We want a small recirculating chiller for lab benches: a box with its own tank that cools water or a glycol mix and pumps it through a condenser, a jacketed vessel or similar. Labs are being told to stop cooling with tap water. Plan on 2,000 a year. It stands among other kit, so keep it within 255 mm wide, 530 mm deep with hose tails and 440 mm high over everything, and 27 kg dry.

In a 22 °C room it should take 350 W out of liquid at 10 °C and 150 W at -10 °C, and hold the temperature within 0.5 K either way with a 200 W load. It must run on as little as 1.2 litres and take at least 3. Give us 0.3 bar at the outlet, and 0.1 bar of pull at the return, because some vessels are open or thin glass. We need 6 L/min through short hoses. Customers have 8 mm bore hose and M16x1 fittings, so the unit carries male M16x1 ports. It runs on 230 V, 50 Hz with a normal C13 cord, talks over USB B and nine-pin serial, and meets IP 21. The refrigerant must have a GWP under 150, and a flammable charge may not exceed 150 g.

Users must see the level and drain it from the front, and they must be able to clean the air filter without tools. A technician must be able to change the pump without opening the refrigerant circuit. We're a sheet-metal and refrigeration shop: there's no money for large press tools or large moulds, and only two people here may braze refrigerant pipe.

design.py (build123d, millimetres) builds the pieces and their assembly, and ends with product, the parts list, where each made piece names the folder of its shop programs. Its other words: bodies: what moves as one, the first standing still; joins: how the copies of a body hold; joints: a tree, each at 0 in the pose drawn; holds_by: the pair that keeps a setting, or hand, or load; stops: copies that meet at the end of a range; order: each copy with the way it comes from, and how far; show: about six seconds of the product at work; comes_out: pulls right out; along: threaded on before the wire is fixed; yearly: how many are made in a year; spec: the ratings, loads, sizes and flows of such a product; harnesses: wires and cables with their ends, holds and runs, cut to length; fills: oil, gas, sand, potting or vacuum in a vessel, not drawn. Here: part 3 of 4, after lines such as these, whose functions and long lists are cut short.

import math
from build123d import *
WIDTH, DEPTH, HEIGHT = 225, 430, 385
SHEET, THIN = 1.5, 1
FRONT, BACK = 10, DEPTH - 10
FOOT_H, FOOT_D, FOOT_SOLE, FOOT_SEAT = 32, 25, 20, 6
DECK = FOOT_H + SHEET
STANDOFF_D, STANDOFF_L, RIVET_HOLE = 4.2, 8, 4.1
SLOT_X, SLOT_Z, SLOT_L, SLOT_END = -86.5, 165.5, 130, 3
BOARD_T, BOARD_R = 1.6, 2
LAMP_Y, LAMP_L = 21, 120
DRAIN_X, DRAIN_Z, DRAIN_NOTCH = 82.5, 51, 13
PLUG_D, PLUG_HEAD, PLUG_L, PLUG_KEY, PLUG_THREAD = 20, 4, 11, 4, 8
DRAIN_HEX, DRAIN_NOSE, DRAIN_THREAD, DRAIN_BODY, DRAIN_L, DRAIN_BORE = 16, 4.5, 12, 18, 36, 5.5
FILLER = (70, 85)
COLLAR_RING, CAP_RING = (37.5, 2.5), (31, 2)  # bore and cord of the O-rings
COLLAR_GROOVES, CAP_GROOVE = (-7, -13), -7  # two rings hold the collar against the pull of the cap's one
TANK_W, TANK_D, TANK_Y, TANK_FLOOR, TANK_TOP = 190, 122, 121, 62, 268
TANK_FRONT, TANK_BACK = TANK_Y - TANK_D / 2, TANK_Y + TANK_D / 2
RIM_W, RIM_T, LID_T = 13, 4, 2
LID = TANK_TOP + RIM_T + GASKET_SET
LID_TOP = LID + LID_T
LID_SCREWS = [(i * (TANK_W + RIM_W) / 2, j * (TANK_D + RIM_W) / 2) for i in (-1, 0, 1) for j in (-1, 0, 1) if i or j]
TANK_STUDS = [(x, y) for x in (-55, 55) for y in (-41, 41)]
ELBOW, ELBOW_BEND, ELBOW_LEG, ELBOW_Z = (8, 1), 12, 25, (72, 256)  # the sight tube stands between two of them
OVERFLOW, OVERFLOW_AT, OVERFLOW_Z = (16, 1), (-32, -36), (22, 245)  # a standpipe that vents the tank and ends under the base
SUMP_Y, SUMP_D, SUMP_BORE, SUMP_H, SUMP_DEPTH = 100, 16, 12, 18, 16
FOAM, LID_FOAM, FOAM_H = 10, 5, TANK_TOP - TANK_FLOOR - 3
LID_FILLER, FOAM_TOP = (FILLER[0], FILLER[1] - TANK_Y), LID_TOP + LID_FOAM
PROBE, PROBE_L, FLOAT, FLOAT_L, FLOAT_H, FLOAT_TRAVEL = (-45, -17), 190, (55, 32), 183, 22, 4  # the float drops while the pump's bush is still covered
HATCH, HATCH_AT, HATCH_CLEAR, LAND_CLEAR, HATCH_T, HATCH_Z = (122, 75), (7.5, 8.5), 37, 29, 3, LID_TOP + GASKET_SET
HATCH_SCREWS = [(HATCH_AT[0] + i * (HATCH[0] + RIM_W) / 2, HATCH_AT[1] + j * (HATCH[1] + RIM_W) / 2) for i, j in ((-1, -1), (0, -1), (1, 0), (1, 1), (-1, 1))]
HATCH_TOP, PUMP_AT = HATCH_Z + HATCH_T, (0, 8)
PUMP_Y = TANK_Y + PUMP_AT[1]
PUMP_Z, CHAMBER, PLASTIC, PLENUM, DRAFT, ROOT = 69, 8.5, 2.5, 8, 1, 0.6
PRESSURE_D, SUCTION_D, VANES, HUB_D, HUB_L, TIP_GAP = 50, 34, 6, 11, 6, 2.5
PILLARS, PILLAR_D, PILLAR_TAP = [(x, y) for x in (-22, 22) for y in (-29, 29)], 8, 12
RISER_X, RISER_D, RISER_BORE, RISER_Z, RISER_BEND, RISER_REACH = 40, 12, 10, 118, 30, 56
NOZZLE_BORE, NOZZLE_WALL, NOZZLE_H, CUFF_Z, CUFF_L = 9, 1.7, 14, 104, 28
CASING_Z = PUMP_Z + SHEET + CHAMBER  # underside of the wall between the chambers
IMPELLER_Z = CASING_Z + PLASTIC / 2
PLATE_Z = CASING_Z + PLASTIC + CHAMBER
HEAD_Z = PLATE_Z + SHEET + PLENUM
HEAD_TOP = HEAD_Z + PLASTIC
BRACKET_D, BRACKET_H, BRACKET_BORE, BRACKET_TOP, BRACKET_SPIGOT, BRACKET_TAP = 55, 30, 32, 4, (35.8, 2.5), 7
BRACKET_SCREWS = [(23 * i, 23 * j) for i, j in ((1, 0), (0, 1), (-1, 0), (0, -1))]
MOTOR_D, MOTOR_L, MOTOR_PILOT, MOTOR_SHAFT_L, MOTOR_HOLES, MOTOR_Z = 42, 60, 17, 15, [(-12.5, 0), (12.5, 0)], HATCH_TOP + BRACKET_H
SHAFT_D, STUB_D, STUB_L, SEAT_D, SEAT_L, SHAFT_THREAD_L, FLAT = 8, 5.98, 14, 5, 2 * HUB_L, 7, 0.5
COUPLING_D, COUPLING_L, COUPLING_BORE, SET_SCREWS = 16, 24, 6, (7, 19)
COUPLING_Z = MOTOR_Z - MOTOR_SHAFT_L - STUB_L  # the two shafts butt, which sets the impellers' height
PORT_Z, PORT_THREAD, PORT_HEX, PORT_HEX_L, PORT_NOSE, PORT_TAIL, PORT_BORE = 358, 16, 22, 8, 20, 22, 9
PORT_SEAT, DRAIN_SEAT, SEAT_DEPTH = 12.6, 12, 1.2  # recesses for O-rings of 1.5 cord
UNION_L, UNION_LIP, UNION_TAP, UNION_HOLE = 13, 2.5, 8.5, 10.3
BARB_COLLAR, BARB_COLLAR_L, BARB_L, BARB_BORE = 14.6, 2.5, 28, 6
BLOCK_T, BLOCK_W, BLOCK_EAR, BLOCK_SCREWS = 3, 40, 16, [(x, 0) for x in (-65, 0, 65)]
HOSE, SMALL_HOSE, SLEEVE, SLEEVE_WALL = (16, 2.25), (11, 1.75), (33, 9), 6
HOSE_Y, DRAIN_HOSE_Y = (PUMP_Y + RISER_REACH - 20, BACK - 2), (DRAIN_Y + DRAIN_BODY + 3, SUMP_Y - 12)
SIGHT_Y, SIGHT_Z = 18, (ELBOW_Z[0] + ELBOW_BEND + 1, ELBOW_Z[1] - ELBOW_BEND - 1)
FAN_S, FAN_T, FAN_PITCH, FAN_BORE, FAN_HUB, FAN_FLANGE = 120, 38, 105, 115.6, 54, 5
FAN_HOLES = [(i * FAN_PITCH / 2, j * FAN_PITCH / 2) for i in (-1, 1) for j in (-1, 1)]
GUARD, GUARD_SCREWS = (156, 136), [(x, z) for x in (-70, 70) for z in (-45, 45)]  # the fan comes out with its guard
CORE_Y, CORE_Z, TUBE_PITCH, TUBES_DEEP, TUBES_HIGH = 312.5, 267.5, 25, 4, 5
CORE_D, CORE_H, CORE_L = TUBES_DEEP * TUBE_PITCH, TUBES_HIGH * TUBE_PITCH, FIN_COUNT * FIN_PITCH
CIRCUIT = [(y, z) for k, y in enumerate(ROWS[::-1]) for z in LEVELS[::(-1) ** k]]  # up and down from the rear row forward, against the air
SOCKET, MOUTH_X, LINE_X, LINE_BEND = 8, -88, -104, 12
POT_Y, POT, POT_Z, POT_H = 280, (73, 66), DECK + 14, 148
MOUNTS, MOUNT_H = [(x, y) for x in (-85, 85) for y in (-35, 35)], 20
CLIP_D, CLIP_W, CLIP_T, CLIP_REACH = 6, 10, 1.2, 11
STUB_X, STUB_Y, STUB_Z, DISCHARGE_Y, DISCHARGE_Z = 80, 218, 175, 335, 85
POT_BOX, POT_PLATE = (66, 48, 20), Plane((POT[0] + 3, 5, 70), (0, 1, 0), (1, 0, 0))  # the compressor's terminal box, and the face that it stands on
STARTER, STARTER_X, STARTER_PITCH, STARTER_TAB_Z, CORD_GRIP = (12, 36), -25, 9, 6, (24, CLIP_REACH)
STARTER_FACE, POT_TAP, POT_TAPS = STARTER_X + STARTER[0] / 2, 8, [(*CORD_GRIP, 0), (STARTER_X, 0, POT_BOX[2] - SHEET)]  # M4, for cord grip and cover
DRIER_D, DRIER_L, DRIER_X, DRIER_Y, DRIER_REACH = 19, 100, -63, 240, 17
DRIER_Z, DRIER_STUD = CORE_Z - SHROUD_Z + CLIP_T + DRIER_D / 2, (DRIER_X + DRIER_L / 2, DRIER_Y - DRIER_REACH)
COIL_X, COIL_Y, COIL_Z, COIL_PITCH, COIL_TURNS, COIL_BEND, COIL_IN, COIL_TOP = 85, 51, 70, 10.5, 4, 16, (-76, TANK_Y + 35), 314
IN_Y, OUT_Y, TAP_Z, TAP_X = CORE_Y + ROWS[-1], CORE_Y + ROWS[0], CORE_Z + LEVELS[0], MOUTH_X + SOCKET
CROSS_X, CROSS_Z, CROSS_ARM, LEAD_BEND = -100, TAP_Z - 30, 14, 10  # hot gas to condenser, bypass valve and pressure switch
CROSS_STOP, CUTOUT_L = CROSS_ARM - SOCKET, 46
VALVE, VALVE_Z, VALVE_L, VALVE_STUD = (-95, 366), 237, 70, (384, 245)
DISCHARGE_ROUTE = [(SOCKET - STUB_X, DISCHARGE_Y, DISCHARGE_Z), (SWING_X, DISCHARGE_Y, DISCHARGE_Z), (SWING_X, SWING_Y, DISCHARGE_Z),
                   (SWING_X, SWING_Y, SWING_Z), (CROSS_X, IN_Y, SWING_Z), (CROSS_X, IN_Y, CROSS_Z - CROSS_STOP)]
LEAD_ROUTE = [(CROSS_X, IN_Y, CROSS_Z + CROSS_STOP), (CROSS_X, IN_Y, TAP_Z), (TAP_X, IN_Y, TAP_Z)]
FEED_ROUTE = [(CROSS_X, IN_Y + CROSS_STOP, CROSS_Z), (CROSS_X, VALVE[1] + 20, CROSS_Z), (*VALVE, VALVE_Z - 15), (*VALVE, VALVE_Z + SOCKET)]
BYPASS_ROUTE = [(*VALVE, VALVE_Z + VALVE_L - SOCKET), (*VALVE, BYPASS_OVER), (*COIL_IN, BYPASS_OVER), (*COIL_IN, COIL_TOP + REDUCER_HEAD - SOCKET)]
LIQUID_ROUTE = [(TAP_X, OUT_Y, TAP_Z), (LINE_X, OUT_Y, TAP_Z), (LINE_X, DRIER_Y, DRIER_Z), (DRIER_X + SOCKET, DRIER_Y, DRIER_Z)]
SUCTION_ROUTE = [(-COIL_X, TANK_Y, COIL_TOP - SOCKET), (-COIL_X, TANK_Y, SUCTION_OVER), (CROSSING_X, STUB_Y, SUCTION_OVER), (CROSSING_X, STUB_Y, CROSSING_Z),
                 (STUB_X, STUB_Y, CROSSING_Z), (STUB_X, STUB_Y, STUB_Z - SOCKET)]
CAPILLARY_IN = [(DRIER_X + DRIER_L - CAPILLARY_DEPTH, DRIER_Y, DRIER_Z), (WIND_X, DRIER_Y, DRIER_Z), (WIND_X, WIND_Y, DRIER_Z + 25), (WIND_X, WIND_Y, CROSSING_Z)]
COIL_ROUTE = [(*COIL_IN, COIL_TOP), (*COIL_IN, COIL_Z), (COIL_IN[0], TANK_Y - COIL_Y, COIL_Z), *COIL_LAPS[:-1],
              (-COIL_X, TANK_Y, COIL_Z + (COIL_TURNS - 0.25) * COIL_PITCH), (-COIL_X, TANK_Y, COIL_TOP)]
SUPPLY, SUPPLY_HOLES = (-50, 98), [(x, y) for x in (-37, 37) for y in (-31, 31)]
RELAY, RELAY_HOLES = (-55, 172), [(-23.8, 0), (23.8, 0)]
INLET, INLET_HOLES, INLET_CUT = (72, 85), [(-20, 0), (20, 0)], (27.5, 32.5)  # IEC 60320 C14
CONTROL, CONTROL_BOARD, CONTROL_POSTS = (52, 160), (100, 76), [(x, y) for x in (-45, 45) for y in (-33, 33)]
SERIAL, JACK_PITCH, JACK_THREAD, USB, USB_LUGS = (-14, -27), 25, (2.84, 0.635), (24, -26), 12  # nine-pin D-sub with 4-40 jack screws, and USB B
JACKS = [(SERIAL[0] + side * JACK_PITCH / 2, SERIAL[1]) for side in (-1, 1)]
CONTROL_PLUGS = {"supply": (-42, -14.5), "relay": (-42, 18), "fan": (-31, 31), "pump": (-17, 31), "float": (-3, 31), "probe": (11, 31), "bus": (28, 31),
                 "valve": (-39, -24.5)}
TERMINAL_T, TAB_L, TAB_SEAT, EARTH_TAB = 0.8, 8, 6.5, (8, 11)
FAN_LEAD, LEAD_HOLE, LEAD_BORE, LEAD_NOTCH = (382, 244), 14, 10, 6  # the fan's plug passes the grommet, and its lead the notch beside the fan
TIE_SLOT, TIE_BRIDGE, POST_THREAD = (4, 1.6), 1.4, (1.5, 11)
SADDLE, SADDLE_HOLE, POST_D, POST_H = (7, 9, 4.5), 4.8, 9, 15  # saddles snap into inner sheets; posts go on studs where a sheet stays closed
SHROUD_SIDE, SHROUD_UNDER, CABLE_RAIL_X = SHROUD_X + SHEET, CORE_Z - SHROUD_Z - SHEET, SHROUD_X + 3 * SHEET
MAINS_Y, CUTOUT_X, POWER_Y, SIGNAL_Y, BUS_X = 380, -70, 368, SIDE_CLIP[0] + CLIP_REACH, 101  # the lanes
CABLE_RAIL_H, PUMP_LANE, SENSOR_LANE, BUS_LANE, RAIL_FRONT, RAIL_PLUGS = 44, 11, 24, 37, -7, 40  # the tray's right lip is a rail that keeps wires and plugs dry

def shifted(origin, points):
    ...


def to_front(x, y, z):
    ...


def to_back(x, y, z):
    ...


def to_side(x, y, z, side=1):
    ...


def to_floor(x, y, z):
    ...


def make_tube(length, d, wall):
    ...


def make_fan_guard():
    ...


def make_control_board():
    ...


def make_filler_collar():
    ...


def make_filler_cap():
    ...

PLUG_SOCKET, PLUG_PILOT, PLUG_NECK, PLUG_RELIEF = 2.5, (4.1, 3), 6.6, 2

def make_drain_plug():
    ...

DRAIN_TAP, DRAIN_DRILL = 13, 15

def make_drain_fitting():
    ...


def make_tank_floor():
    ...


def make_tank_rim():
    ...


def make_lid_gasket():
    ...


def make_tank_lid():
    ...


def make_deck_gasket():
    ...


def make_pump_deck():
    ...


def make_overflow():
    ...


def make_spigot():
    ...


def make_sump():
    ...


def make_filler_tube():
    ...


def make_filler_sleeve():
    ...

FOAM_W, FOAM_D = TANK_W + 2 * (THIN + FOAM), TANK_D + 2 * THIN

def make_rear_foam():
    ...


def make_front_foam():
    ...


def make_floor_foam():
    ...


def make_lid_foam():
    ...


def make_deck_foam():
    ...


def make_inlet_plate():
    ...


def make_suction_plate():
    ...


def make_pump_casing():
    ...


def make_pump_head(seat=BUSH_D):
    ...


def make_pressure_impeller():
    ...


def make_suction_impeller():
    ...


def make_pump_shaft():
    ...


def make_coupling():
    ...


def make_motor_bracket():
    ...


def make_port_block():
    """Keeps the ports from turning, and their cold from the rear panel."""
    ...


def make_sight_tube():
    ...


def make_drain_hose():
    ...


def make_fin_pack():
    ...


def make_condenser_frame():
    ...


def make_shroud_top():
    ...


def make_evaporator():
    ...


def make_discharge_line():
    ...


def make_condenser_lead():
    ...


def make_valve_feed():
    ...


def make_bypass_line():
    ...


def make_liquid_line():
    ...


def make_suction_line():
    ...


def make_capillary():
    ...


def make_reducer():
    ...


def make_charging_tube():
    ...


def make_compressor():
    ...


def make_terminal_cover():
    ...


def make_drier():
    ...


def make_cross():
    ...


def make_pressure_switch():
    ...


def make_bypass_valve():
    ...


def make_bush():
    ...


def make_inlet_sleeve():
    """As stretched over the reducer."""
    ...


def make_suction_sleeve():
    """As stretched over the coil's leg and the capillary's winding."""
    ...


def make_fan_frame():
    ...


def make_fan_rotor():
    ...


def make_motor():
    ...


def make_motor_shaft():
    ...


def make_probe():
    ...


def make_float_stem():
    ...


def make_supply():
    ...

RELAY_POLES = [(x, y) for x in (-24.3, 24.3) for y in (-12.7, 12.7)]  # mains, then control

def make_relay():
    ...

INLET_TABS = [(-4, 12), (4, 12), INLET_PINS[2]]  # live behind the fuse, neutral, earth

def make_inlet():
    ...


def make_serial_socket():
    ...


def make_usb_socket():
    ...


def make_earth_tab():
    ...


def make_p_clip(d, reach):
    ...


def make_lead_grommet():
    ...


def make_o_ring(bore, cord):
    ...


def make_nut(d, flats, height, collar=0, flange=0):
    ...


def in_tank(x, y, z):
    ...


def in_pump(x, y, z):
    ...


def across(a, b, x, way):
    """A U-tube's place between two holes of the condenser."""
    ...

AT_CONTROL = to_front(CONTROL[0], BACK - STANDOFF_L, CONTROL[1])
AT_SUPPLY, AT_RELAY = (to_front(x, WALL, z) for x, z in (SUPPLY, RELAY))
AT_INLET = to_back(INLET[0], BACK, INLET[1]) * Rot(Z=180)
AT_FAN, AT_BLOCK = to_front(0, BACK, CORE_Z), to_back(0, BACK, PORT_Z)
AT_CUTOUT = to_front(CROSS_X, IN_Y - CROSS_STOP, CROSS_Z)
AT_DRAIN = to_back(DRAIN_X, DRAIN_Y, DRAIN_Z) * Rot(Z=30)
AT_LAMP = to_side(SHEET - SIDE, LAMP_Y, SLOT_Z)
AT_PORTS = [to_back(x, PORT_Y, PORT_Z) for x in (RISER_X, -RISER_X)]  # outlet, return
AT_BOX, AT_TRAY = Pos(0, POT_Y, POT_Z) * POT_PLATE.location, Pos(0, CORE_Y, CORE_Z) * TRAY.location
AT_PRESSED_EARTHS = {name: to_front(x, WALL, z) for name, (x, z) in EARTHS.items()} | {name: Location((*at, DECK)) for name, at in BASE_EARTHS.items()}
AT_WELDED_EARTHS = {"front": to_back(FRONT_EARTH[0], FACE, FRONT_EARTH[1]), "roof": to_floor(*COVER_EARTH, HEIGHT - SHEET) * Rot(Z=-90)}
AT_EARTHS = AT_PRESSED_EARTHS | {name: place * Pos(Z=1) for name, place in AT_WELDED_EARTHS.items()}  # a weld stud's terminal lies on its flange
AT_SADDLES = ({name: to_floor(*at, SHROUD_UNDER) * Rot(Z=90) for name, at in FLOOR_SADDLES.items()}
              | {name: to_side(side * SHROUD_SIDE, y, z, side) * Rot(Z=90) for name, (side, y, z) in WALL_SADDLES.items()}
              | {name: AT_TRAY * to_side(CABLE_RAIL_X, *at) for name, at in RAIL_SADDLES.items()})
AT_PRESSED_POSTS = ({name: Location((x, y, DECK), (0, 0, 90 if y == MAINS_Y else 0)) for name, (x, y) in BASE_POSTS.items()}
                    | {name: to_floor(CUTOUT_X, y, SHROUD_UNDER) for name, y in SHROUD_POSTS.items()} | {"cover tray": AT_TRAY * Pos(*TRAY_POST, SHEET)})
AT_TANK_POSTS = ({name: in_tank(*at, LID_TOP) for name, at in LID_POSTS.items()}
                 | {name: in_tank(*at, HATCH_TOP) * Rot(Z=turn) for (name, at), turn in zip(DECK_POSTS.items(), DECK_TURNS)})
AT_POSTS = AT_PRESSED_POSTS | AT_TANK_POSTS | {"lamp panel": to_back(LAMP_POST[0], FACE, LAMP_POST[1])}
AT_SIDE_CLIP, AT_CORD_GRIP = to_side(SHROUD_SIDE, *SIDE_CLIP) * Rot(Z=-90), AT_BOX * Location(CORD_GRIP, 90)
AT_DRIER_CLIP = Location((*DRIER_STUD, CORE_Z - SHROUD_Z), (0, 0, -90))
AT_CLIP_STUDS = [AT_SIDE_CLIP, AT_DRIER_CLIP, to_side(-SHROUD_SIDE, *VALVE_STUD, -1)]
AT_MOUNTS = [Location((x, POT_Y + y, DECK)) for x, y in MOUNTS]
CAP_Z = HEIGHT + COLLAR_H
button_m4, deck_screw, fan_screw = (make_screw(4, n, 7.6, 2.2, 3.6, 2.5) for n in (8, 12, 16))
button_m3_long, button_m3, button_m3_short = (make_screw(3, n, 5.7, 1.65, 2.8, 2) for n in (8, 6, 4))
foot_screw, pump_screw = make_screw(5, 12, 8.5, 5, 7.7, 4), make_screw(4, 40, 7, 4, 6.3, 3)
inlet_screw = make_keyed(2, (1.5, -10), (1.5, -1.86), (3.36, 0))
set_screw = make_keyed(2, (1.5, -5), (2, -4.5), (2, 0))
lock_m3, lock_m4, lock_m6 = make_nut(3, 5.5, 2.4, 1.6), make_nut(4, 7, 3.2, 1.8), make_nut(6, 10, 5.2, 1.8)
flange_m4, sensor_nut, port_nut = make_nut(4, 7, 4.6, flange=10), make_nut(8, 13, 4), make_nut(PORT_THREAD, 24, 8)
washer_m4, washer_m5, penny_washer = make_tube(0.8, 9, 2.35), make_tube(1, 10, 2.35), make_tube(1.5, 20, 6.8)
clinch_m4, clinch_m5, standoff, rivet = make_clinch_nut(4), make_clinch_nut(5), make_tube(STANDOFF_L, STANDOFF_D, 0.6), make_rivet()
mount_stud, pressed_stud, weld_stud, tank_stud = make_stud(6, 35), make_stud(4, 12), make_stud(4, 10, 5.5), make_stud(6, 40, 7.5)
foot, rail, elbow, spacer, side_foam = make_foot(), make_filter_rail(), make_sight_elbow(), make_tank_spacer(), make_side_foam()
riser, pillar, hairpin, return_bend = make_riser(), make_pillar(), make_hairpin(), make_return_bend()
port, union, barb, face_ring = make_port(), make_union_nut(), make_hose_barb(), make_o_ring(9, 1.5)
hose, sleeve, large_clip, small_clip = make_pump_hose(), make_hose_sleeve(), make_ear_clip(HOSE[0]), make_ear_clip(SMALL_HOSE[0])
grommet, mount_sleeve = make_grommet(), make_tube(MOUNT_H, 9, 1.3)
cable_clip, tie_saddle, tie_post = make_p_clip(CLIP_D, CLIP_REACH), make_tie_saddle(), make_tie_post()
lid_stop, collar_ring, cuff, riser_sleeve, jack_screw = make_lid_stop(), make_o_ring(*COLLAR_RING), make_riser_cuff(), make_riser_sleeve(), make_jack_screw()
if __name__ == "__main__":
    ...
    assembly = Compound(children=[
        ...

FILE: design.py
        in_tank(0, 0, TANK_FLOOR) * make_tank_floor(),  # Tank floor-1
        in_tank(0, 0, TANK_TOP) * make_tank_rim(),  # Tank rim-1
        in_tank(0, 0, TANK_TOP + RIM_T) * make_lid_gasket(),  # Lid gasket-1
        *[in_tank(x, y, TANK_TOP + RIM_T) * lid_stop for x, y in LID_SCREWS],  # Lid stop
        in_tank(0, 0, LID) * make_tank_lid(),  # Tank lid-1
        *[in_tank(x, y, LID_TOP) * button_m4 for x, y in LID_SCREWS],  # Lid screw
        Location((DRAIN_X, SUMP_Y, TANK_FLOOR)) * make_sump(),  # Sump-1
        to_front(DRAIN_X, SUMP_Y - 4.5, DRAIN_Z) * make_spigot(),  # Spigot-1
        *[Location((SLOT_X, TANK_FRONT, z), (0, turn, 0)) * elbow for z, turn in zip(ELBOW_Z, (0, 180))],  # Sight elbow
        in_tank(*OVERFLOW_AT, OVERFLOW_Z[0]) * make_overflow(),  # Overflow-1
        *[to_floor(x, TANK_Y + y, TANK_FLOOR) * tank_stud for x, y in TANK_STUDS],  # Tank stud
        *[in_tank(x, y, DECK) * spacer for x, y in TANK_STUDS],  # Tank spacer
        *[to_floor(x, TANK_Y + y, FOOT_H) * lock_m6 for x, y in TANK_STUDS],  # Tank nut
        to_front(0, TANK_FRONT - THIN, TANK_FLOOR) * make_front_foam(),  # Front foam-1
        to_front(0, TANK_BACK + THIN + FOAM, TANK_FLOOR) * make_rear_foam(),  # Rear foam-1
        *[in_tank(x, 0, TANK_FLOOR) * Location(Plane.YZ) * side_foam for x in (-FOAM_W / 2, FOAM_W / 2 - FOAM)],  # Side foam
        in_tank(0, 0, TANK_FLOOR - FOAM) * make_floor_foam(),  # Floor foam-1
        in_tank(0, 0, LID_TOP) * make_lid_foam(),  # Lid foam-1
        Location((*FILLER, LID_TOP)) * make_filler_tube(),  # Filler tube-1
        Location((*FILLER, FOAM_TOP)) * make_filler_sleeve(),  # Filler sleeve-1
        Location((*FILLER, HEIGHT)) * make_filler_collar(),  # Filler collar-1
        *[Location((*FILLER, HEIGHT + z)) * collar_ring for z in COLLAR_GROOVES],  # Collar O-ring
        Location((*FILLER, CAP_Z)) * make_filler_cap(),  # Filler cap-1
        Location((*FILLER, CAP_Z + CAP_GROOVE)) * make_o_ring(*CAP_RING),  # Cap O-ring-1

        *[to_floor(x, TANK_Y + y, LID) * clinch_m4 for x, y in HATCH_SCREWS],  # Deck nut
        *[in_tank(x, y, LID_TOP) * lid_stop for x, y in HATCH_SCREWS],  # Lid stop
        in_tank(0, 0, LID_TOP) * make_deck_gasket(),  # Deck gasket-1
        in_tank(0, 0, HATCH_Z) * make_pump_deck(),  # Pump deck-1
        in_tank(0, 0, HATCH_TOP) * make_deck_foam(),  # Deck foam-1

        *[in_tank(x, y, HATCH_TOP) * deck_screw for x, y in shifted(PUMP_AT, PILLARS) + HATCH_SCREWS],  # Deck screw
        in_tank(*PROBE, HATCH_TOP) * make_probe(),  # Temperature probe-1
        in_tank(*FLOAT, HATCH_Z) * make_float_stem(),  # Float switch-1
        in_tank(*FLOAT, HATCH_Z - FLOAT_L) * make_tube(FLOAT_H, 24, 7.6),  # Float-1
        *[place * sensor_nut for place in (in_tank(*PROBE, HATCH_Z - 4), in_tank(*FLOAT, HATCH_TOP))],  # Sensor nut
        *[in_pump(x, 0, RISER_Z) * riser for x in (RISER_X, -RISER_X)],  # Riser
        *[in_pump(x, 0, CUFF_Z) * cuff for x in (RISER_X, -RISER_X)],  # Riser cuff
        *[in_pump(x, 0, HATCH_TOP + LID_FOAM) * riser_sleeve for x in (RISER_X, -RISER_X)],  # Riser sleeve
        *[in_pump(x, y, HEAD_TOP) * pillar for x, y in PILLARS],  # Pillar
        in_pump(0, 0, HATCH_TOP) * make_motor_bracket(),  # Motor bracket-1
        *[to_floor(x, PUMP_Y + y, HATCH_Z) * button_m3_long for x, y in BRACKET_SCREWS],  # Bracket screw
        in_pump(0, 0, MOTOR_Z) * make_motor(),  # Pump motor-1
        in_pump(0, 0, MOTOR_Z) * make_motor_shaft(),  # Motor shaft-1
        *[to_floor(x, PUMP_Y + y, MOTOR_Z - BRACKET_TOP) * button_m3_long for x, y in MOTOR_HOLES],  # Motor screw
        in_pump(0, 0, COUPLING_Z) * make_coupling(),  # Coupling-1
        *[to_side(COUPLING_BORE / 2 - FLAT + 5, PUMP_Y, COUPLING_Z + z) * set_screw for z in SET_SCREWS],  # Set screw
        in_pump(0, 0, IMPELLER_Z + HUB_L) * make_pump_shaft(),  # Pump shaft-1
        in_pump(0, 0, HEAD_Z) * make_pump_head(),  # Pump head-1
        in_pump(0, 0, HEAD_Z) * make_bush(),  # Pump bush-1
        in_pump(0, 0, PLATE_Z) * make_suction_plate(),  # Suction plate-1
        in_pump(0, 0, IMPELLER_Z) * make_suction_impeller(),  # Suction impeller-1
        in_pump(0, 0, CASING_Z) * make_pump_casing(),  # Pump casing-1
        to_floor(0, PUMP_Y, IMPELLER_Z) * make_pressure_impeller(),  # Pressure impeller-1
        to_floor(0, PUMP_Y, IMPELLER_Z - HUB_L) * make_tube(1, 12, 3.85),  # Impeller washer-1
        to_floor(0, PUMP_Y, IMPELLER_Z - HUB_L - 1) * lock_m4,  # Impeller nut-1
        in_pump(0, 0, PUMP_Z) * make_inlet_plate(),  # Inlet plate-1
        *[to_floor(x, PUMP_Y + y, PUMP_Z) * pump_screw for x, y in PILLARS],  # Pump screw

        AT_BLOCK * make_port_block(),  # Port block-1
        *[AT_BLOCK * Pos(x, y, BLOCK_T) * button_m4 for x, y in BLOCK_SCREWS],  # Block screw
        *[place * port for place in AT_PORTS],  # Port
        *[place * Pos(Z=BLOCK_T) * port_nut for place in AT_PORTS],  # Port nut
        *[place * Pos(Z=PORT_NOSE - SEAT_DEPTH / 2) * face_ring for place in AT_PORTS],  # Port O-ring
        *[place * Pos(Z=PORT_NOSE) * barb for place in AT_PORTS],  # Hose barb
        *[place * to_floor(0, 0, PORT_NOSE + BARB_COLLAR_L + UNION_LIP - UNION_L) * union for place in AT_PORTS],  # Union nut
        *[to_back(x, HOSE_Y[0], PORT_Z) * hose for x in (RISER_X, -RISER_X)],  # Pump hose
        *[to_back(x, HOSE_Y[0], PORT_Z) * sleeve for x in (RISER_X, -RISER_X)],  # Hose sleeve
        *[to_front(x, y, PORT_Z) * Rot(Z=90) * large_clip for x in (RISER_X, -RISER_X) for y in (HOSE_Y[0] + 8, HOSE_Y[1] - 8)],  # Large clip
        *[in_pump(x, 0, CUFF_Z + z) * Rot(Z=-90) * large_clip for x in (RISER_X, -RISER_X) for z in (6, CUFF_L - 6)],  # Large clip
        Location((SLOT_X, SIGHT_Y, SIGHT_Z[0])) * make_sight_tube(),  # Sight tube-1
        *[Location((SLOT_X, SIGHT_Y, z)) * small_clip for z in (SIGHT_Z[0] + 5, SIGHT_Z[1] - 5)],  # Small clip
        to_back(DRAIN_X, DRAIN_HOSE_Y[0], DRAIN_Z) * make_drain_hose(),  # Drain hose-1
        *[to_back(DRAIN_X, y, DRAIN_Z) * small_clip for y in (DRAIN_HOSE_Y[0] + 5, DRAIN_HOSE_Y[1] - 4)],  # Small clip
        AT_DRAIN * make_drain_fitting(),  # Drain fitting-1
        AT_DRAIN * Pos(Z=DRAIN_NOSE + SHEET) * make_nut(DRAIN_THREAD, 17, 4),  # Drain nut-1
        AT_DRAIN * Pos(Z=SEAT_DEPTH / 2) * face_ring,  # Drain O-ring-1
        AT_DRAIN * make_drain_plug(),  # Drain plug-1

        Location((0, POT_Y, POT_Z)) * make_compressor(),  # Compressor-1
        AT_BOX * make_terminal_cover(),  # Terminal cover-1
        *[place * button_m4 for place in (AT_CORD_GRIP * Pos(Z=2 * CLIP_T + 0.8), AT_BOX * Pos(STARTER_X, 0, POT_BOX[2]))],  # Box screw
        *[place * Pos(Z=-SHEET) * mount_stud for place in AT_MOUNTS],  # Mount stud
        *[place * grommet for place in AT_MOUNTS],  # Mount grommet
        *[place * mount_sleeve for place in AT_MOUNTS],  # Mount sleeve
        *[place * Pos(Z=MOUNT_H) * penny_washer for place in AT_MOUNTS],  # Mount washer
        *[place * Pos(Z=MOUNT_H + 1.5) * lock_m6 for place in AT_MOUNTS],  # Mount nut
        Location((0, CORE_Y, CORE_Z)) * make_condenser_frame(),  # Condenser frame-1
        Location((0, CORE_Y, CORE_Z)) * make_shroud_top(),  # Shroud top-1
        Location((-CORE_L / 2, CORE_Y, CORE_Z)) * Location(Plane.YZ) * make_fin_pack(),  # Fin pack-1
        *[across(a, b, MOUTH_X, 1) * hairpin for a, b in zip(CIRCUIT[::2], CIRCUIT[1::2])],  # Hairpin
        *[across(a, b, TAP_X, -1) * return_bend for a, b in zip(CIRCUIT[1::2], CIRCUIT[2::2])],  # Return bend
        Location(DISCHARGE_ROUTE[0]) * make_discharge_line(),  # Discharge line-1
        Location((CROSS_X, IN_Y, CROSS_Z)) * make_cross(),  # Hot gas cross-1
        AT_CUTOUT * make_pressure_switch(),  # Pressure switch-1
        Location(LEAD_ROUTE[0]) * make_condenser_lead(),  # Condenser lead-1
        Location(FEED_ROUTE[0]) * make_valve_feed(),  # Valve feed-1
        Location((*VALVE, VALVE_Z)) * make_bypass_valve(),  # Bypass valve-1
        Location(BYPASS_ROUTE[0]) * make_bypass_line(),  # Bypass line-1
        Location(LIQUID_ROUTE[0]) * make_liquid_line(),  # Liquid line-1
        to_side(DRIER_X, DRIER_Y, DRIER_Z) * make_drier(),  # Filter drier-1
        AT_DRIER_CLIP * Pos(X=-DRIER_REACH) * make_p_clip(DRIER_D, DRIER_REACH),  # Drier clip-1
        Location(CAPILLARY_IN[0]) * make_capillary(),  # Capillary-1
        Location((*COIL_IN, COIL_TOP)) * make_reducer(),  # Reducer-1
        Location((*COIL_IN, FOAM_TOP)) * make_inlet_sleeve(),  # Inlet sleeve-1
        Location(COIL_ROUTE[0]) * make_evaporator(),  # Evaporator-1
        Location(SUCTION_ROUTE[0]) * make_suction_line(),  # Suction line-1
        Location((0, 0, 0)) * make_suction_sleeve(),  # Suction sleeve-1
        Location((-STUB_X, STUB_Y, STUB_Z - SOCKET)) * make_charging_tube(),  # Charging tube-1
        AT_FAN * Pos(Z=-SHEET) * make_fan_guard(),  # Fan guard-1
        *[AT_FAN * to_floor(x, y, -SHEET) * button_m4 for x, y in GUARD_SCREWS],  # Guard screw
        AT_FAN * make_fan_frame(),  # Fan frame-1
        AT_FAN * make_fan_rotor(),  # Fan rotor-1
        *[AT_FAN * to_floor(x, y, -SHEET) * fan_screw for x, y in FAN_HOLES],  # Fan screw
        *[AT_FAN * Pos(x, y, FAN_FLANGE) * lock_m4 for x, y in FAN_HOLES],  # Fan nut

        AT_SUPPLY * make_supply(),  # Power supply-1
        *[AT_SUPPLY * to_floor(x, y, -SHEET) * button_m3_short for x, y in SUPPLY_HOLES],  # Supply screw
        AT_RELAY * make_relay(),  # Solid state relay-1
        *[AT_RELAY * Pos(x, y, 3) * button_m4 for x, y in RELAY_HOLES],  # Relay screw
        AT_INLET * make_inlet(),  # Mains inlet-1
        *[AT_INLET * Pos(x, y, 3) * inlet_screw for x, y in INLET_HOLES],  # Inlet screw
        *[AT_INLET * to_floor(x, y, -SHEET) * lock_m3 for x, y in INLET_HOLES],  # Inlet nut
        *[place * Pos(Z=-SHEET) * pressed_stud for place in AT_PRESSED_EARTHS.values()],  # Earth stud
        *[place * weld_stud for place in AT_WELDED_EARTHS.values()],  # Earth weld stud
        AT_EARTHS["roof"] * make_earth_tab(),  # Earth tab-1
        *[place * Pos(Z=TERMINAL_T) * washer_m4 for place in AT_EARTHS.values()],  # Earth washer
        *[place * Pos(Z=TERMINAL_T + 0.8) * lock_m4 for place in AT_EARTHS.values()],  # Earth nut
        *[place * Pos(Z=-SHEET) * pressed_stud for place in AT_CLIP_STUDS],  # Clip stud
        *[place * Pos(X=-CLIP_REACH) * cable_clip for place in (AT_SIDE_CLIP, AT_CORD_GRIP)],  # Cable clip
        *[place * Pos(Z=2 * CLIP_T) * washer_m4 for place in (*AT_CLIP_STUDS, AT_CORD_GRIP)],  # Clip washer
        *[place * Pos(Z=2 * CLIP_T + 0.8) * lock_m4 for place in AT_CLIP_STUDS],  # Clip nut
        to_side(SHROUD_SIDE, *FAN_LEAD) * make_lead_grommet(),  # Lead grommet-1
        *[place * tie_saddle for place in AT_SADDLES.values()],  # Tie saddle
        *[place * Pos(Z=-SHEET) * pressed_stud for place in AT_PRESSED_POSTS.values()],  # Post stud
        *[place * weld_stud for place in AT_TANK_POSTS.values()],  # Lid stud
        AT_POSTS["lamp panel"] * weld_stud,  # Front stud-1
        *[place * tie_post for place in AT_POSTS.values()],  # Tie post
        AT_CONTROL * make_control_board(),  # Control board-1
        *[AT_CONTROL * to_floor(x, y, 0) * standoff for x, y in CONTROL_POSTS],  # Standoff
        *[AT_CONTROL * Pos(x, y, BOARD_T) * button_m3 for x, y in CONTROL_POSTS],  # Board screw
        AT_CONTROL * to_floor(*SERIAL, 0) * Rot(Z=180) * make_serial_socket(),  # Serial socket-1
        *[to_back(x, BACK, z) * jack_screw for x, z in shifted(CONTROL, JACKS)],  # Jack screw
        AT_CONTROL * to_floor(*USB, 0) * make_usb_socket(),  # USB socket-1
    ])


# ---------------------------------------------------------------- product
def made(material, finish, *names, **more):
    return {name: {"folder": name.lower().replace(" ", "_"), "material": material, "finish": finish, **more} for name in names}


def bought(name, what, material=None, finish=None, grams=None, **more):
    return {name: {"bought": what, **({"material": material, "finish": finish, "grams": grams} if material else {}), **more}}


def standard(what, *names, **more):
    return {name: {"bought": what, **more} for name in names}


def thread(male, d, pitch, start, end, at=(0, 0)):
    return {"male": male, "d": d, "pitch": pitch, "from": [*at, start], "to": [*at, end]}


def each(name, count, first=1):
    return [f"{name}-{k}" for k in range(first, first + count)]


def joined(kind, host, *others):
    return [[other, host, kind] for other in others]


def paired(kind, these, those):
    return [[a, b, kind] for a, b in zip(these, those)]


def put(way, travel, *copies):
    return {"put": list(copies), "from": way, "travel": travel}


def laid(how, *copies):
    return {"put": list(copies), "in_place": how}


def earthed(studs, *path):
    return [{"put": [f"Earth {name}-{k}" for k in studs], "path": list(path)} for name in ("washer", "nut")]


def clipped(*clips):
    return [{"put": [clip], "along": HOSE_ENDS[EAR_CLIPS.index(clip)]} for clip in clips]


def group(name, first, *steps):
    return {"group": name, "steps": [{"put": first if isinstance(first, list) else [first]}, *steps]}


def point(place, x, y, z):
    return (place * Pos(x, y, z)).position


def heading(place, x, y, z):
    return list(point(place, x, y, z) - place.position)


def terminal(on, by, at, out, **more):
    return {"on": on, "by": by, "at": list(at), "out": out, **more}


def terminals(on, by, pins, out, row, **more):
    """Several terminals side by side, whose wires leave as one bundle."""
    return terminal(on, by, sum(pins.values(), Vector()) / len(pins), out, row=row, pins={pin: list(at) for pin, at in pins.items()}, **more)


def inlet_tab(at):
    return terminal("Mains inlet-1", "spade 4.8", at, NY, row=Z)


def ring(stud, out, **more):
    return terminal(EARTH_STUDS[stud], "ring M4", AT_EARTHS[stud].position, out, row=heading(AT_EARTHS[stud], *Z), **more)


def header(plug, **more):
    return {"board": "Control board-1", "ref": f"J{list(CONTROL_PLUGS).index(plug) + 1}", **more}


def inline(by, lane, way, mate, **more):
    """One half of a plug pair on the cable rail, where the pump's deck parts from the case."""
    at = point(AT_TRAY, CABLE_RAIL_X + SADDLE[2] + 2, RAIL_PLUGS, lane)
    return {"by": by, "at": list(at), "out": heading(AT_TRAY, *way), "row": X, "mates": mate, **more}


def tied(d, *names, **more):
    """Cable ties on these saddles or posts, round a bundle of diameter d."""
    holds = {}
    for name in names:
        piece, places, height = ("Tie saddle", AT_SADDLES, SADDLE[2]) if name in AT_SADDLES else ("Tie post", AT_POSTS, POST_H)
        holds[name] = {"tie": f"{piece}-{list(places).index(name) + 1}", "at": list(point(places[name], 0, 0, height + d / 2)),
                       "along": heading(places[name], *Y), **more}
    return holds


def in_clip(clip, place, **more):
    return {"by": clip, "at": list(point(place, -CLIP_REACH, 0, CLIP_D / 2 + CLIP_T)), "along": heading(place, *Y), **more}


def harness(name, after, ends, runs, wires, holds=None, **more):
    return {"name": name, "after": after, "ends": ends, "holds": holds or {}, "runs": runs, "wires": wires, **more}


def jumper(name, after, net, wire, amps, way, **ends):
    """One wire with a terminal at each end."""
    a, b = ends
    return harness(name, after, ends, [[a, *way, b]], [[net, f"{a}.1", f"{b}.1", wire, amps]])


def covered(cover, *via):
    return {"via": list(via), "cover": cover}


def pin_to_pin(start, end, size, cores, first=(1, 1)):
    """Wires between like rows of pins; each core is (net, colour, amps)."""
    return [[net, f"{start}.{first[0] + k}", f"{end}.{first[1] + k}", f"{size} {colour}", amps] for k, (net, colour, amps) in enumerate(cores)]


X, Y, Z, NX, NY, NZ = [1, 0, 0], [0, 1, 0], [0, 0, 1], [-1, 0, 0], [0, -1, 0], [0, 0, -1]
TURNED, BLUE = ("stainless steel 303", "stainless"), "#3f68d8"
FAN, MOTOR = "axial fan 120 x 120 x 38, 24 V, 185 m3/h", "brushless motor with driver 42 x 60, 24 V 30 W, 3200 rpm"
MAINS, FLOAT_SWITCH = "IEC appliance inlet with fuse, C14, 10 A, screwed", "reed float switch, stem 8 x 183, M8x1"
TACT, DIGITS = "tactile switch 6 x 6 x 8, 1.6 N", "white LED display, four seven-segment digits of 10 mm, 5 V 0.3 W"
MOUNT = "compressor mount 28 x 20, rubber grommet and steel sleeve"
EAR_CLIPS = each("Large clip", 8) + each("Small clip", 4)
HOSE_ENDS = [hose for hose in (*each("Pump hose", 2), *each("Riser cuff", 2), "Sight tube-1", "Drain hose-1") for _ in range(2)]
EARTH_STUDS = dict(zip(AT_EARTHS, each("Earth stud", len(AT_PRESSED_EARTHS)) + each("Earth weld stud", 2)))

# Wiring. Mains wires are rated for the inlet's T 4 A fuse; every push-on and fork terminal is insulated
LIVE, SWITCHED, NEUTRAL, EARTH = "0.75 mm2 brown", "0.75 mm2 black silicone", "0.75 mm2 blue", "1 mm2 green-yellow"
COMPRESSOR_A, SUPPLY_A = 1.3, 0.5
MAINS_A = COMPRESSOR_A + SUPPLY_A
PUMP_CORES, FLOAT_CORES = [("+24V", "red", 1.25), ("PUMP", "black", 1.25)], [("LEVEL", "grey", 0.001), ("GND", "black", 0.001)]
PROBE_CORES = [("FORCE", "red", 0.001), ("SENSE_P", "red", 0.001), ("SENSE_N", "white", 0.001), ("GND", "white", 0.001)]  # colours of IEC 60751
BUS_CORES = [("+5V", "orange", 0.13), ("GND", "black", 0.13), ("SDA", "violet", 0.001), ("SCL", "pink", 0.001)]
ON_BENCH, DECK_BUILT, BRAZED, FAN_IN, FRONT_ON = "Jack screw-2", "Riser sleeve-2", "Lead grommet-1", "Guard screw-4", "Panel nut-2"  # the steps at which wires go in
out_l, out_n, pin_e = (point(AT_INLET, x, y, -24 - TAB_SEAT) for x, y in INLET_TABS)
psu_l, psu_n, psu_e, psu_minus, psu_plus = (point(AT_SUPPLY, 40, 9.5 * k - 33.25, 17) for k in range(5))
ssr_in, ssr_out, ssr_minus, ssr_plus = (point(AT_RELAY, x, y, 14) for x, y in RELAY_POLES)
pot_e, pot_n, pot_l = (point(AT_BOX, STARTER_FACE + TAB_SEAT, k * STARTER_PITCH, STARTER_TAB_Z) for k in (-1, 0, 1))
cutout_in, cutout_out = (point(AT_CUTOUT, x, 0, CUTOUT_L) for x in (4, -4))

MAINS_WIRING = [
    harness("Mains", ON_BENCH,
            ends={"inlet": terminals("Mains inlet-1", "spade 4.8", {"L": out_l, "N": out_n}, NY, Z),
                  "supply": terminals("Power supply-1", "fork M3.5", {"L": psu_l, "N": psu_n}, X, NY),
                  "relay in": terminal("Solid state relay-1", "fork M4", ssr_in, NX, row=NY),
                  "relay out": terminal("Solid state relay-1", "fork M4", ssr_out, NX, row=NY),
                  "cutout": terminals("Pressure switch-1", "spade 4.8", {"1": cutout_in, "2": cutout_out}, NY, Z, after=BRAZED),
                  "compressor": terminals("Compressor-1", "spade 6.3", {"L": pot_l, "N": pot_n, "PE": pot_e}, Y, X, after=BRAZED),
                  "earth": ring("compressor", NZ)},
            holds={**tied(5, "mains left", "cutout rear", "cutout front", after=BRAZED), **tied(6, "mains middle", "mains right", after=BRAZED),
                   "grip": in_clip("Cable clip-2", AT_CORD_GRIP, after="Cable clip-2"), "branch": {"at": [-88, MAINS_Y, 130], "along": Z}},
            runs=[covered("sleeve", "inlet", 92, [62, 358, 97], [53, 368, 65], "mains middle"), ["supply", 48, "mains middle"],
                  covered("sleeve", "mains middle", 107, "mains left", 92, "branch"), ["branch", 50, [-99, 394, 157], "relay in"],
                  covered("sleeve", "branch", 70, "cutout rear"), covered("sleeve", "relay out", 76, [-98, 394, 178], [-80, 376, 176], "cutout rear"),
                  covered("sleeve", "cutout rear", 57, "cutout front", 76, [-85, 264, 186], "cutout"),
                  covered("sleeve", "mains middle", 68, [76, MAINS_Y, 51], "mains right"), ["earth", 80, [96, 402, 78], "mains right"],
                  covered("sleeve", "mains right", 95, "grip"), ["grip", 25, "compressor"]],  # slack for the compressor to rock on its mounts
            wires=[["L", "inlet.L", "supply.L", LIVE, SUPPLY_A], ["L", "inlet.L", "relay in.1", LIVE, COMPRESSOR_A],
                   ["L_RELAY", "relay out.1", "cutout.1", SWITCHED, COMPRESSOR_A], ["L_COMPRESSOR", "cutout.2", "compressor.L", SWITCHED, COMPRESSOR_A],
                   ["N", "inlet.N", "supply.N", NEUTRAL, MAINS_A], ["N", "supply.N", "compressor.N", NEUTRAL, COMPRESSOR_A],
                   ["PE", "earth.1", "compressor.PE", EARTH, 0]]),
]
EARTH_WIRING = [
    jumper("Inlet earth", ON_BENCH, "PE", EARTH, 0, [84, [61, 367, 80], [49, 388, 76]], inlet=inlet_tab(pin_e), stud=ring("inlet", X)),
    jumper("Supply earth", ON_BENCH, "PE", EARTH, 0, [55], stud=ring("supply", NZ), supply=terminal("Power supply-1", "fork M3.5", psu_e, X, row=NY)),
    jumper("Base earth", ON_BENCH, "PE", EARTH, 0, [74, [99, 405, 52]], stud=ring("base", NZ), base=ring("base rear", Y, after=BRAZED)),
    jumper("Front earth", FRONT_ON, "PE", EARTH, 0, [110, [38, 32, 54]], base=ring("base front", X), panel=ring("front", NZ)),
    # The loop lies between the hoses, and lets the cover rise 150 for a hand to pull the wire off its tab
    harness("Cover earth", ON_BENCH,
            {"stud": ring("cover", NX), "cover": terminal("Earth tab-1", "spade 6.3", point(AT_EARTHS["roof"], EARTH_TAB[0], 0, EARTH_TAB[1] - TAB_L + TAB_SEAT), NZ, row=X)},
            [["stud", 51, "cover tray"], {"via": ["cover tray", 185, [-15, 310, 340], [-2, 300, 340], [12, 310, 340], [12, 385, 342], "cover"], "dressed": True}],
            [["PE", "stud.1", "cover.1", f"{EARTH} flex", 0]], tied(2.6, "cover tray", after=BRAZED)),
]
LOW_VOLTAGE_WIRING = [
    harness("Supply lead", ON_BENCH, {"board": header("supply"), "supply": terminals("Power supply-1", "fork M3.5", {"1": psu_plus, "2": psu_minus}, X, NY)},
            [["board", 75, [4, 384, 132], [16, 392, 108], "supply"]], pin_to_pin("board", "supply", "AWG20", [("+24V", "red", 1.9), ("GND", "black", 1.9)])),
    harness("Relay lead", ON_BENCH,
            {"board": header("relay", keyed="yellow housing"), "relay": terminals("Solid state relay-1", "fork M3", {"3": ssr_plus, "4": ssr_minus}, X, NY)},
            [["board", 55, [2, 384, 174], "relay"]], pin_to_pin("board", "relay", "AWG22", [("+24V", "red", 0.012), ("RELAY", "black", 0.012)], (1, 3))),
    harness("Valve lead", BRAZED,
            {"board": header("valve", keyed="blue housing"),
             "coil": terminal("Bypass valve-1", "lead", (VALVE[0], VALVE[1] + 28, VALVE_Z + VALVE_L / 2 - 15), NZ, row=X)},
            [covered("sleeve", "coil", 36, "valve wall", 65, [-84, 388, 198], "valve left", 51, "valve right", 95, [24, 378, 170], [22, 382, 140], "board")],
            pin_to_pin("board", "coil", "AWG22", [("+24V", "red", 0.25), ("VALVE", "black", 0.25)]), tied(3.7, "valve wall", "valve left", "valve right")),

    harness("Motor loom", FAN_IN,
            ends={"pump": header("pump", keyed="red housing"), "fan": header("fan", keyed="white housing"), "deck": inline("Micro-Fit 2x1", PUMP_LANE, Y, "Pump lead.plug"),
                  "fan motor": terminal("Fan frame-1", "lead", point(AT_FAN, FAN_S / 2, 0, 3.5), X, row=Z)},
            holds={**tied(5, "power floor", "power wall"), **tied(3.7, "pump wall", "pump rear")},
            runs=[covered("twisted", "pump", 50, "power floor"), covered("twisted", "fan", 65, [26, 376, 193], "power floor"),
                  covered("spiral", "power floor", 45, [84, POWER_Y, 198], "power wall"), covered("sleeve", "power wall", 93, [91, 370, 264], "pump wall", 47, "pump rear", 38, "deck"),
                  covered("twisted", "power wall", 90, [90, 376, 238], [SHROUD_SIDE, *FAN_LEAD], [71, 396, 252], "fan motor")],
            wires=pin_to_pin("pump", "deck", "AWG22", PUMP_CORES) + pin_to_pin("fan", "fan motor", "AWG24", [("+24V", "red", 0.3), ("FAN", "black", 0.3)])),
    harness("Pump lead", DECK_BUILT,
            {"plug": inline("Micro-Fit 2x1", PUMP_LANE, NY, "Motor loom.deck", after=FAN_IN),
             "motor": terminal("Pump motor-1", "lead", (0, PUMP_Y + MOTOR_D / 2, MOTOR_Z + 15), Y, row=X)},
            [covered("sleeve", "motor", 54, "pump deck", 122, [50, 198, 300], [80, 230, 324], "pump front", 40, "plug")], pin_to_pin("plug", "motor", "AWG22", PUMP_CORES),
            {**tied(3.7, "pump deck"), **tied(3.7, "pump front", after=FAN_IN)}),
    harness("Signal loom", FRONT_ON,
            ends={"float": header("float"), "probe": header("probe"), "bus": header("bus"), "deck": inline("Micro-Fit 2x3", SENSOR_LANE, Y, "Sensor leads.plug"),
                  "display": {"board": "Display board-1", "ref": "J1"}},
            holds={**tied(4, "signal floor", "bus front", "lid rear", "lid front"), **tied(6, "signal wall", "signal rear"),
                   "clip": in_clip("Cable clip-1", AT_SIDE_CLIP, after="Cable clip-1")},
            runs=[["float", 33, "signal floor"], ["probe", 26, "signal floor", 52, [85, 386, 198], "signal wall"], ["bus", 55, [90, 391, 195], "signal wall"],
                  covered("grey braid", "signal wall", 68, "clip", 90, "signal rear"), ["signal rear", 54, "deck"],
                  covered("grey braid", "signal rear", 108, [91, 305, 373], "bus front", 125, [100, 212, 345], "lid rear", 105, [BUS_X, TANK_Y, 289], "lid front", 80,
                          [75, 44, 305], "display")],
            wires=pin_to_pin("probe", "deck", "AWG24", PROBE_CORES) + pin_to_pin("float", "deck", "AWG24", FLOAT_CORES, (1, 5))
            + pin_to_pin("bus", "display", "AWG24", BUS_CORES)),
    harness("Sensor leads", DECK_BUILT,
            ends={"plug": inline("Micro-Fit 2x3", SENSOR_LANE, NY, "Signal loom.deck", after=FRONT_ON),
                  "probe": terminal("Temperature probe-1", "lead", in_tank(*PROBE, HATCH_TOP + 25).position, Z),
                  "float": terminal("Float switch-1", "lead", in_tank(*FLOAT, HATCH_Z + 12).position, Z, row=X)},
            holds={**tied(3, "probe deck"), **tied(5, "sensor deck"), **tied(5, "sensor front", after=FRONT_ON)},
            runs=[["probe", 105, [-32, 98, 322], [5, 94, 304], "probe deck", 80, [54, 117, 299], [67, 142, 299], "sensor deck"], ["float", 24, "sensor deck"],
                  covered("grey braid", "sensor deck", 118, [72, 195, 306], [90, 222, 342], "sensor front"), ["sensor front", 40, "plug"]],
            wires=pin_to_pin("float", "plug", "AWG24", FLOAT_CORES, (1, 5)),
            cables=[{"kind": "4x0.14 PTFE cable", "d": 3, "from": "probe", "to": "plug",
                     "cores": [[net, str(k), str(k), colour, amps] for k, (net, colour, amps) in enumerate(PROBE_CORES, 1)]}]),
    harness("Lamp lead", "Board screw-4",
            {"board": {"board": "Display board-1", "ref": "J2"}, "lamp": terminal("Level lamp-1", "lead", point(AT_LAMP, -LAMP_L / 2, 0, 1.5), Z, row=Y)},
            [covered("twisted", "board", 70, "lamp panel", 53, [-102, 20, 250], "lamp")], pin_to_pin("board", "lamp", "AWG26", [("+5V", "red", 0.06), ("GND", "black", 0.06)]),
            tied(2, "lamp panel")),
]

product = {
    "name": "Compact recirculating chiller",
    "yearly": 2000,
    "pieces": {
        **made("steel DC01", "#f4f5f8 paint", "Cover"),
        **made("steel DC01", f"{BLUE} paint", "Front panel"),
        **made("galvanised steel DX51D", "zinc steel", "Base", "Rear panel", "Filter rail", "Filter stop", "Condenser frame", "Shroud top", "Fan guard"),
        **made("stainless steel 304", "stainless", "Filter frame", "Tank shell", "Tank floor", "Tank rim", "Tank lid", "Sump", "Spigot",
               "Sight elbow", "Overflow", "Filler tube", "Pump deck", "Riser", "Evaporator", "Suction plate", "Inlet plate"),
        **made("aluminium 6061-T6", "aluminium", "Motor bracket"),
        **made(*TURNED, "Pillar", "Coupling", "Pump shaft", "Hose barb", "Lid stop"),
        **made(*TURNED, "Port", threads=[thread(True, PORT_THREAD, 1, SHEET, PORT_NOSE)]),
        **made(*TURNED, "Union nut", threads=[thread(False, PORT_THREAD, 1, 0, -UNION_TAP)]),
        **made(*TURNED, "Drain plug", threads=[thread(True, PLUG_THREAD, 1, PLUG_RELIEF, PLUG_L)]),
        **made(*TURNED, "Drain fitting", threads=[thread(False, PLUG_THREAD, 1, SEAT_DEPTH, DRAIN_TAP),
                                                  thread(True, DRAIN_THREAD, 1, DRAIN_NOSE + SHEET, DRAIN_BODY)]),
        **made("copper", "copper", "Hairpin", "Return bend", "Discharge line", "Condenser lead", "Valve feed", "Bypass line", "Liquid line", "Suction line", "Reducer"),
        **made("copper", "copper", "Charging tube", set=True),
        **made("copper", "copper", "Capillary", flexible=True),
        **made("aluminium 3003-H14", "aluminium", "Fin pack"),
        **made("PP-GF30", "dark grey plastic", "Pump head", "Pump casing", "Suction impeller", "Pressure impeller", "Port block"),
        **made("PP", "#1c1f26 plastic", "Filler cap", "Filler collar"),
        **made("acetal (POM)", "white plastic", "Tank spacer"),
        **made("PET", f"{BLUE} plastic", "Keypad", flexible=True),
        **made("PC", "dark grey clear", "Display pane"),
        **made("FR4", "black plastic", "Display board"),
        **made("FR4", "green plastic", "Control board"),
        **made("foam", "black foam", "Front foam", "Rear foam", "Side foam", "Floor foam", "Lid foam", "Deck foam", "Hose sleeve", "Filler sleeve",
               "Lid gasket", "Deck gasket"),
        **made("rubber NR", "black rubber", "Foot"),
        **made("silicone", "white rubber", "Pump hose", "Riser cuff", tube=HOSE[0]),
        **made("silicone", "clear", "Sight tube", "Drain hose", tube=SMALL_HOSE[0]),
        **bought("Compressor", "hermetic compressor R290, 4 cm3, 230 V 200 W, with starter and overload protector approved for R290", "mild steel S235", "black steel", 7000,
                 threads=[{"male": False, "d": 4, "pitch": 0.7, "from": list(mouth), "to": list(mouth - POT_PLATE.z_dir * POT_TAP)}
                          for mouth in map(POT_PLATE.from_local_coords, POT_TAPS)]),
        **bought("Terminal cover", "terminal box cover 66 x 48 x 20, flame retardant, sold with the compressor", "pc", "black plastic", 13),
        **bought("Mount grommet", MOUNT, "rubber", "black rubber", 10),
        **bought("Mount sleeve", MOUNT, "zinc steel", "zinc steel", 5),
        **bought("Filter drier", "spun copper filter drier 19 x 100, 10 g of molecular sieve", "copper", "copper", 34),
        **bought("Hot gas cross", "copper solder cross for 6 mm tube", "copper", "copper", 9),
        **bought("Pressure switch", "sealed high-pressure cut-out for R290, opens at 27 bar, 230 V 6 A, 6 mm solder tube", "brass", "brass", 35),
        **bought("Bypass valve", "hot gas solenoid valve for R290, normally closed, orifice 1.5, 6 mm solder ends, 24 V 6 W", "brass", "brass", 160),
        **bought("Suction sleeve", "closed-cell foam pipe insulation 6 x 6, slit", "foam", "black foam", 5),
        **bought("Inlet sleeve", "closed-cell foam pipe insulation 8 x 6, slit", "foam", "black foam", 0.7),
        **bought("Riser sleeve", "closed-cell foam pipe insulation 12 x 6, slit", "foam", "black foam", 1.7),
        **bought("Pump bush", "flanged plain bush 8 x 10 x 7.5, flange 15, plastic, PPS with PTFE for running under water", "PPS", "grey plastic", 0.5),
        **bought("Filter mesh", "woven stainless filter mesh, 0.8 mm openings", "stainless steel 304", "stainless", 20),
        **bought("Fan frame", FAN, "pbt, glass-filled", "black plastic", 180),
        **bought("Fan rotor", FAN, "pbt, glass-filled", "dark grey plastic", 124),
        **bought("Pump motor", MOTOR, "aluminium", "black steel", 400, threads=[thread(False, 3, 0.5, 0, 6, at) for at in MOTOR_HOLES]),
        **bought("Motor shaft", MOTOR, "stainless steel 420", "stainless", 8),
        **bought("Temperature probe", "temperature probe Pt100, 4 x 190, M8x1, four-wire cable", "stainless steel 304", "stainless", 35,
                 threads=[thread(True, 8, 1, 0, -10)]),
        **bought("Float switch", FLOAT_SWITCH, "stainless steel 304", "stainless", 45, threads=[thread(True, 8, 1, 0, 12)]),
        **bought("Float", FLOAT_SWITCH, "PP", "white plastic", 5),
        **bought("Power supply", "enclosed power supply 24 V 50 W, 2.2 A, 99 x 82 x 30", "aluminium", "aluminium", 230,
                 threads=[thread(False, 3, 0.5, 0, 2.5, at) for at in SUPPLY_HOLES]),
        **bought("Solid state relay", "solid state relay 25 A with varistor, 24 to 380 V AC, control 3 to 32 V DC", "white plastic, potted", "white plastic", 103),
        **bought("Mains inlet", MAINS, "pa6", "black plastic", 20),
        **bought("Serial socket", "D-sub socket, nine pins, upright, with board locks and 4-40 inserts", "zinc steel", "nickel", 7,
                 threads=[thread(False, *JACK_THREAD, 0, STANDOFF_L - SHEET, (side * JACK_PITCH / 2, 0)) for side in (-1, 1)]),
        **bought("Jack screw", "D-sub jack screw 4-40 x 6, hexagon 4.75", "brass", "nickel", 0.9, threads=[thread(True, *JACK_THREAD, 0, -6)]),
        **bought("USB socket", "USB B socket, upright", "brass", "nickel", 4),
        **bought("Display body", DIGITS, "pc", "black plastic", 5),
        **bought("LED digits", DIGITS, "epoxy", "white plastic", 0.1),
        **bought("Key switch", TACT, "pa6", "black plastic", 0.25),
        **bought("Key button", TACT, "pom", "grey plastic", 0.07),
        **bought("Level lamp", "white LED light bar 120 x 8, 5 V 0.3 W, self-adhesive", "pc", "white plastic", 4),
        **bought("Earth tab", "push-on earth tab 6.3 x 0.8, bent 90 degrees, hole M4, DIN 46342", "brass, tinned", "tin", 0.9),
        **bought("Large clip", "ear hose clip 16, stainless", "stainless steel 304", "stainless", 2),
        **bought("Small clip", "ear hose clip 11, stainless", "stainless steel 304", "stainless", 1.3),
        **bought("Rivet", "steel blind rivet 4 x 8, dome, zinc steel, grip 2.5 to 4.5", "mild steel", "zinc steel", 1.3, set=True),
        **bought("Cable clip", "nylon P-clip 6 mm, 10 wide, M4, black", "pa6", "black plastic", 0.65, flexible=True),
        **bought("Drier clip", "nylon P-clip 19 mm, 10 wide, M4, black", "pa6", "black plastic", 1.4, flexible=True),
        **bought("Lead grommet", "rubber grommet for a 14 mm hole, 14 x 10, 1.5 mm panel", "rubber", "black rubber", 1.1),
        **bought("Tie saddle", "push-in cable tie mount, arrowhead for a 4.8 mm hole, nylon", "pa66", "white plastic", 0.35),
        **bought("Tie post", "screw-on cable tie mount for an M4 stud, 9 x 15, self-locking, nylon", "pa66", "white plastic", 0.85,
                 threads=[thread(False, 4, 0.7, *POST_THREAD)]),
        **standard("weld stud M4 x 10, ISO 13918 PT, steel 4.8, copper plated", "Panel stud", "Front stud", "Earth weld stud", material="mild steel S235",
                   finish="copper plated steel", grams=0.9, threads=[thread(True, 4, 0.7, 2, 10)]),
        **bought("Lid stud", "weld stud M4 x 10, ISO 13918 PT, stainless A2", "stainless steel 304", "stainless", 0.9, threads=[thread(True, 4, 0.7, 2, 10)]),
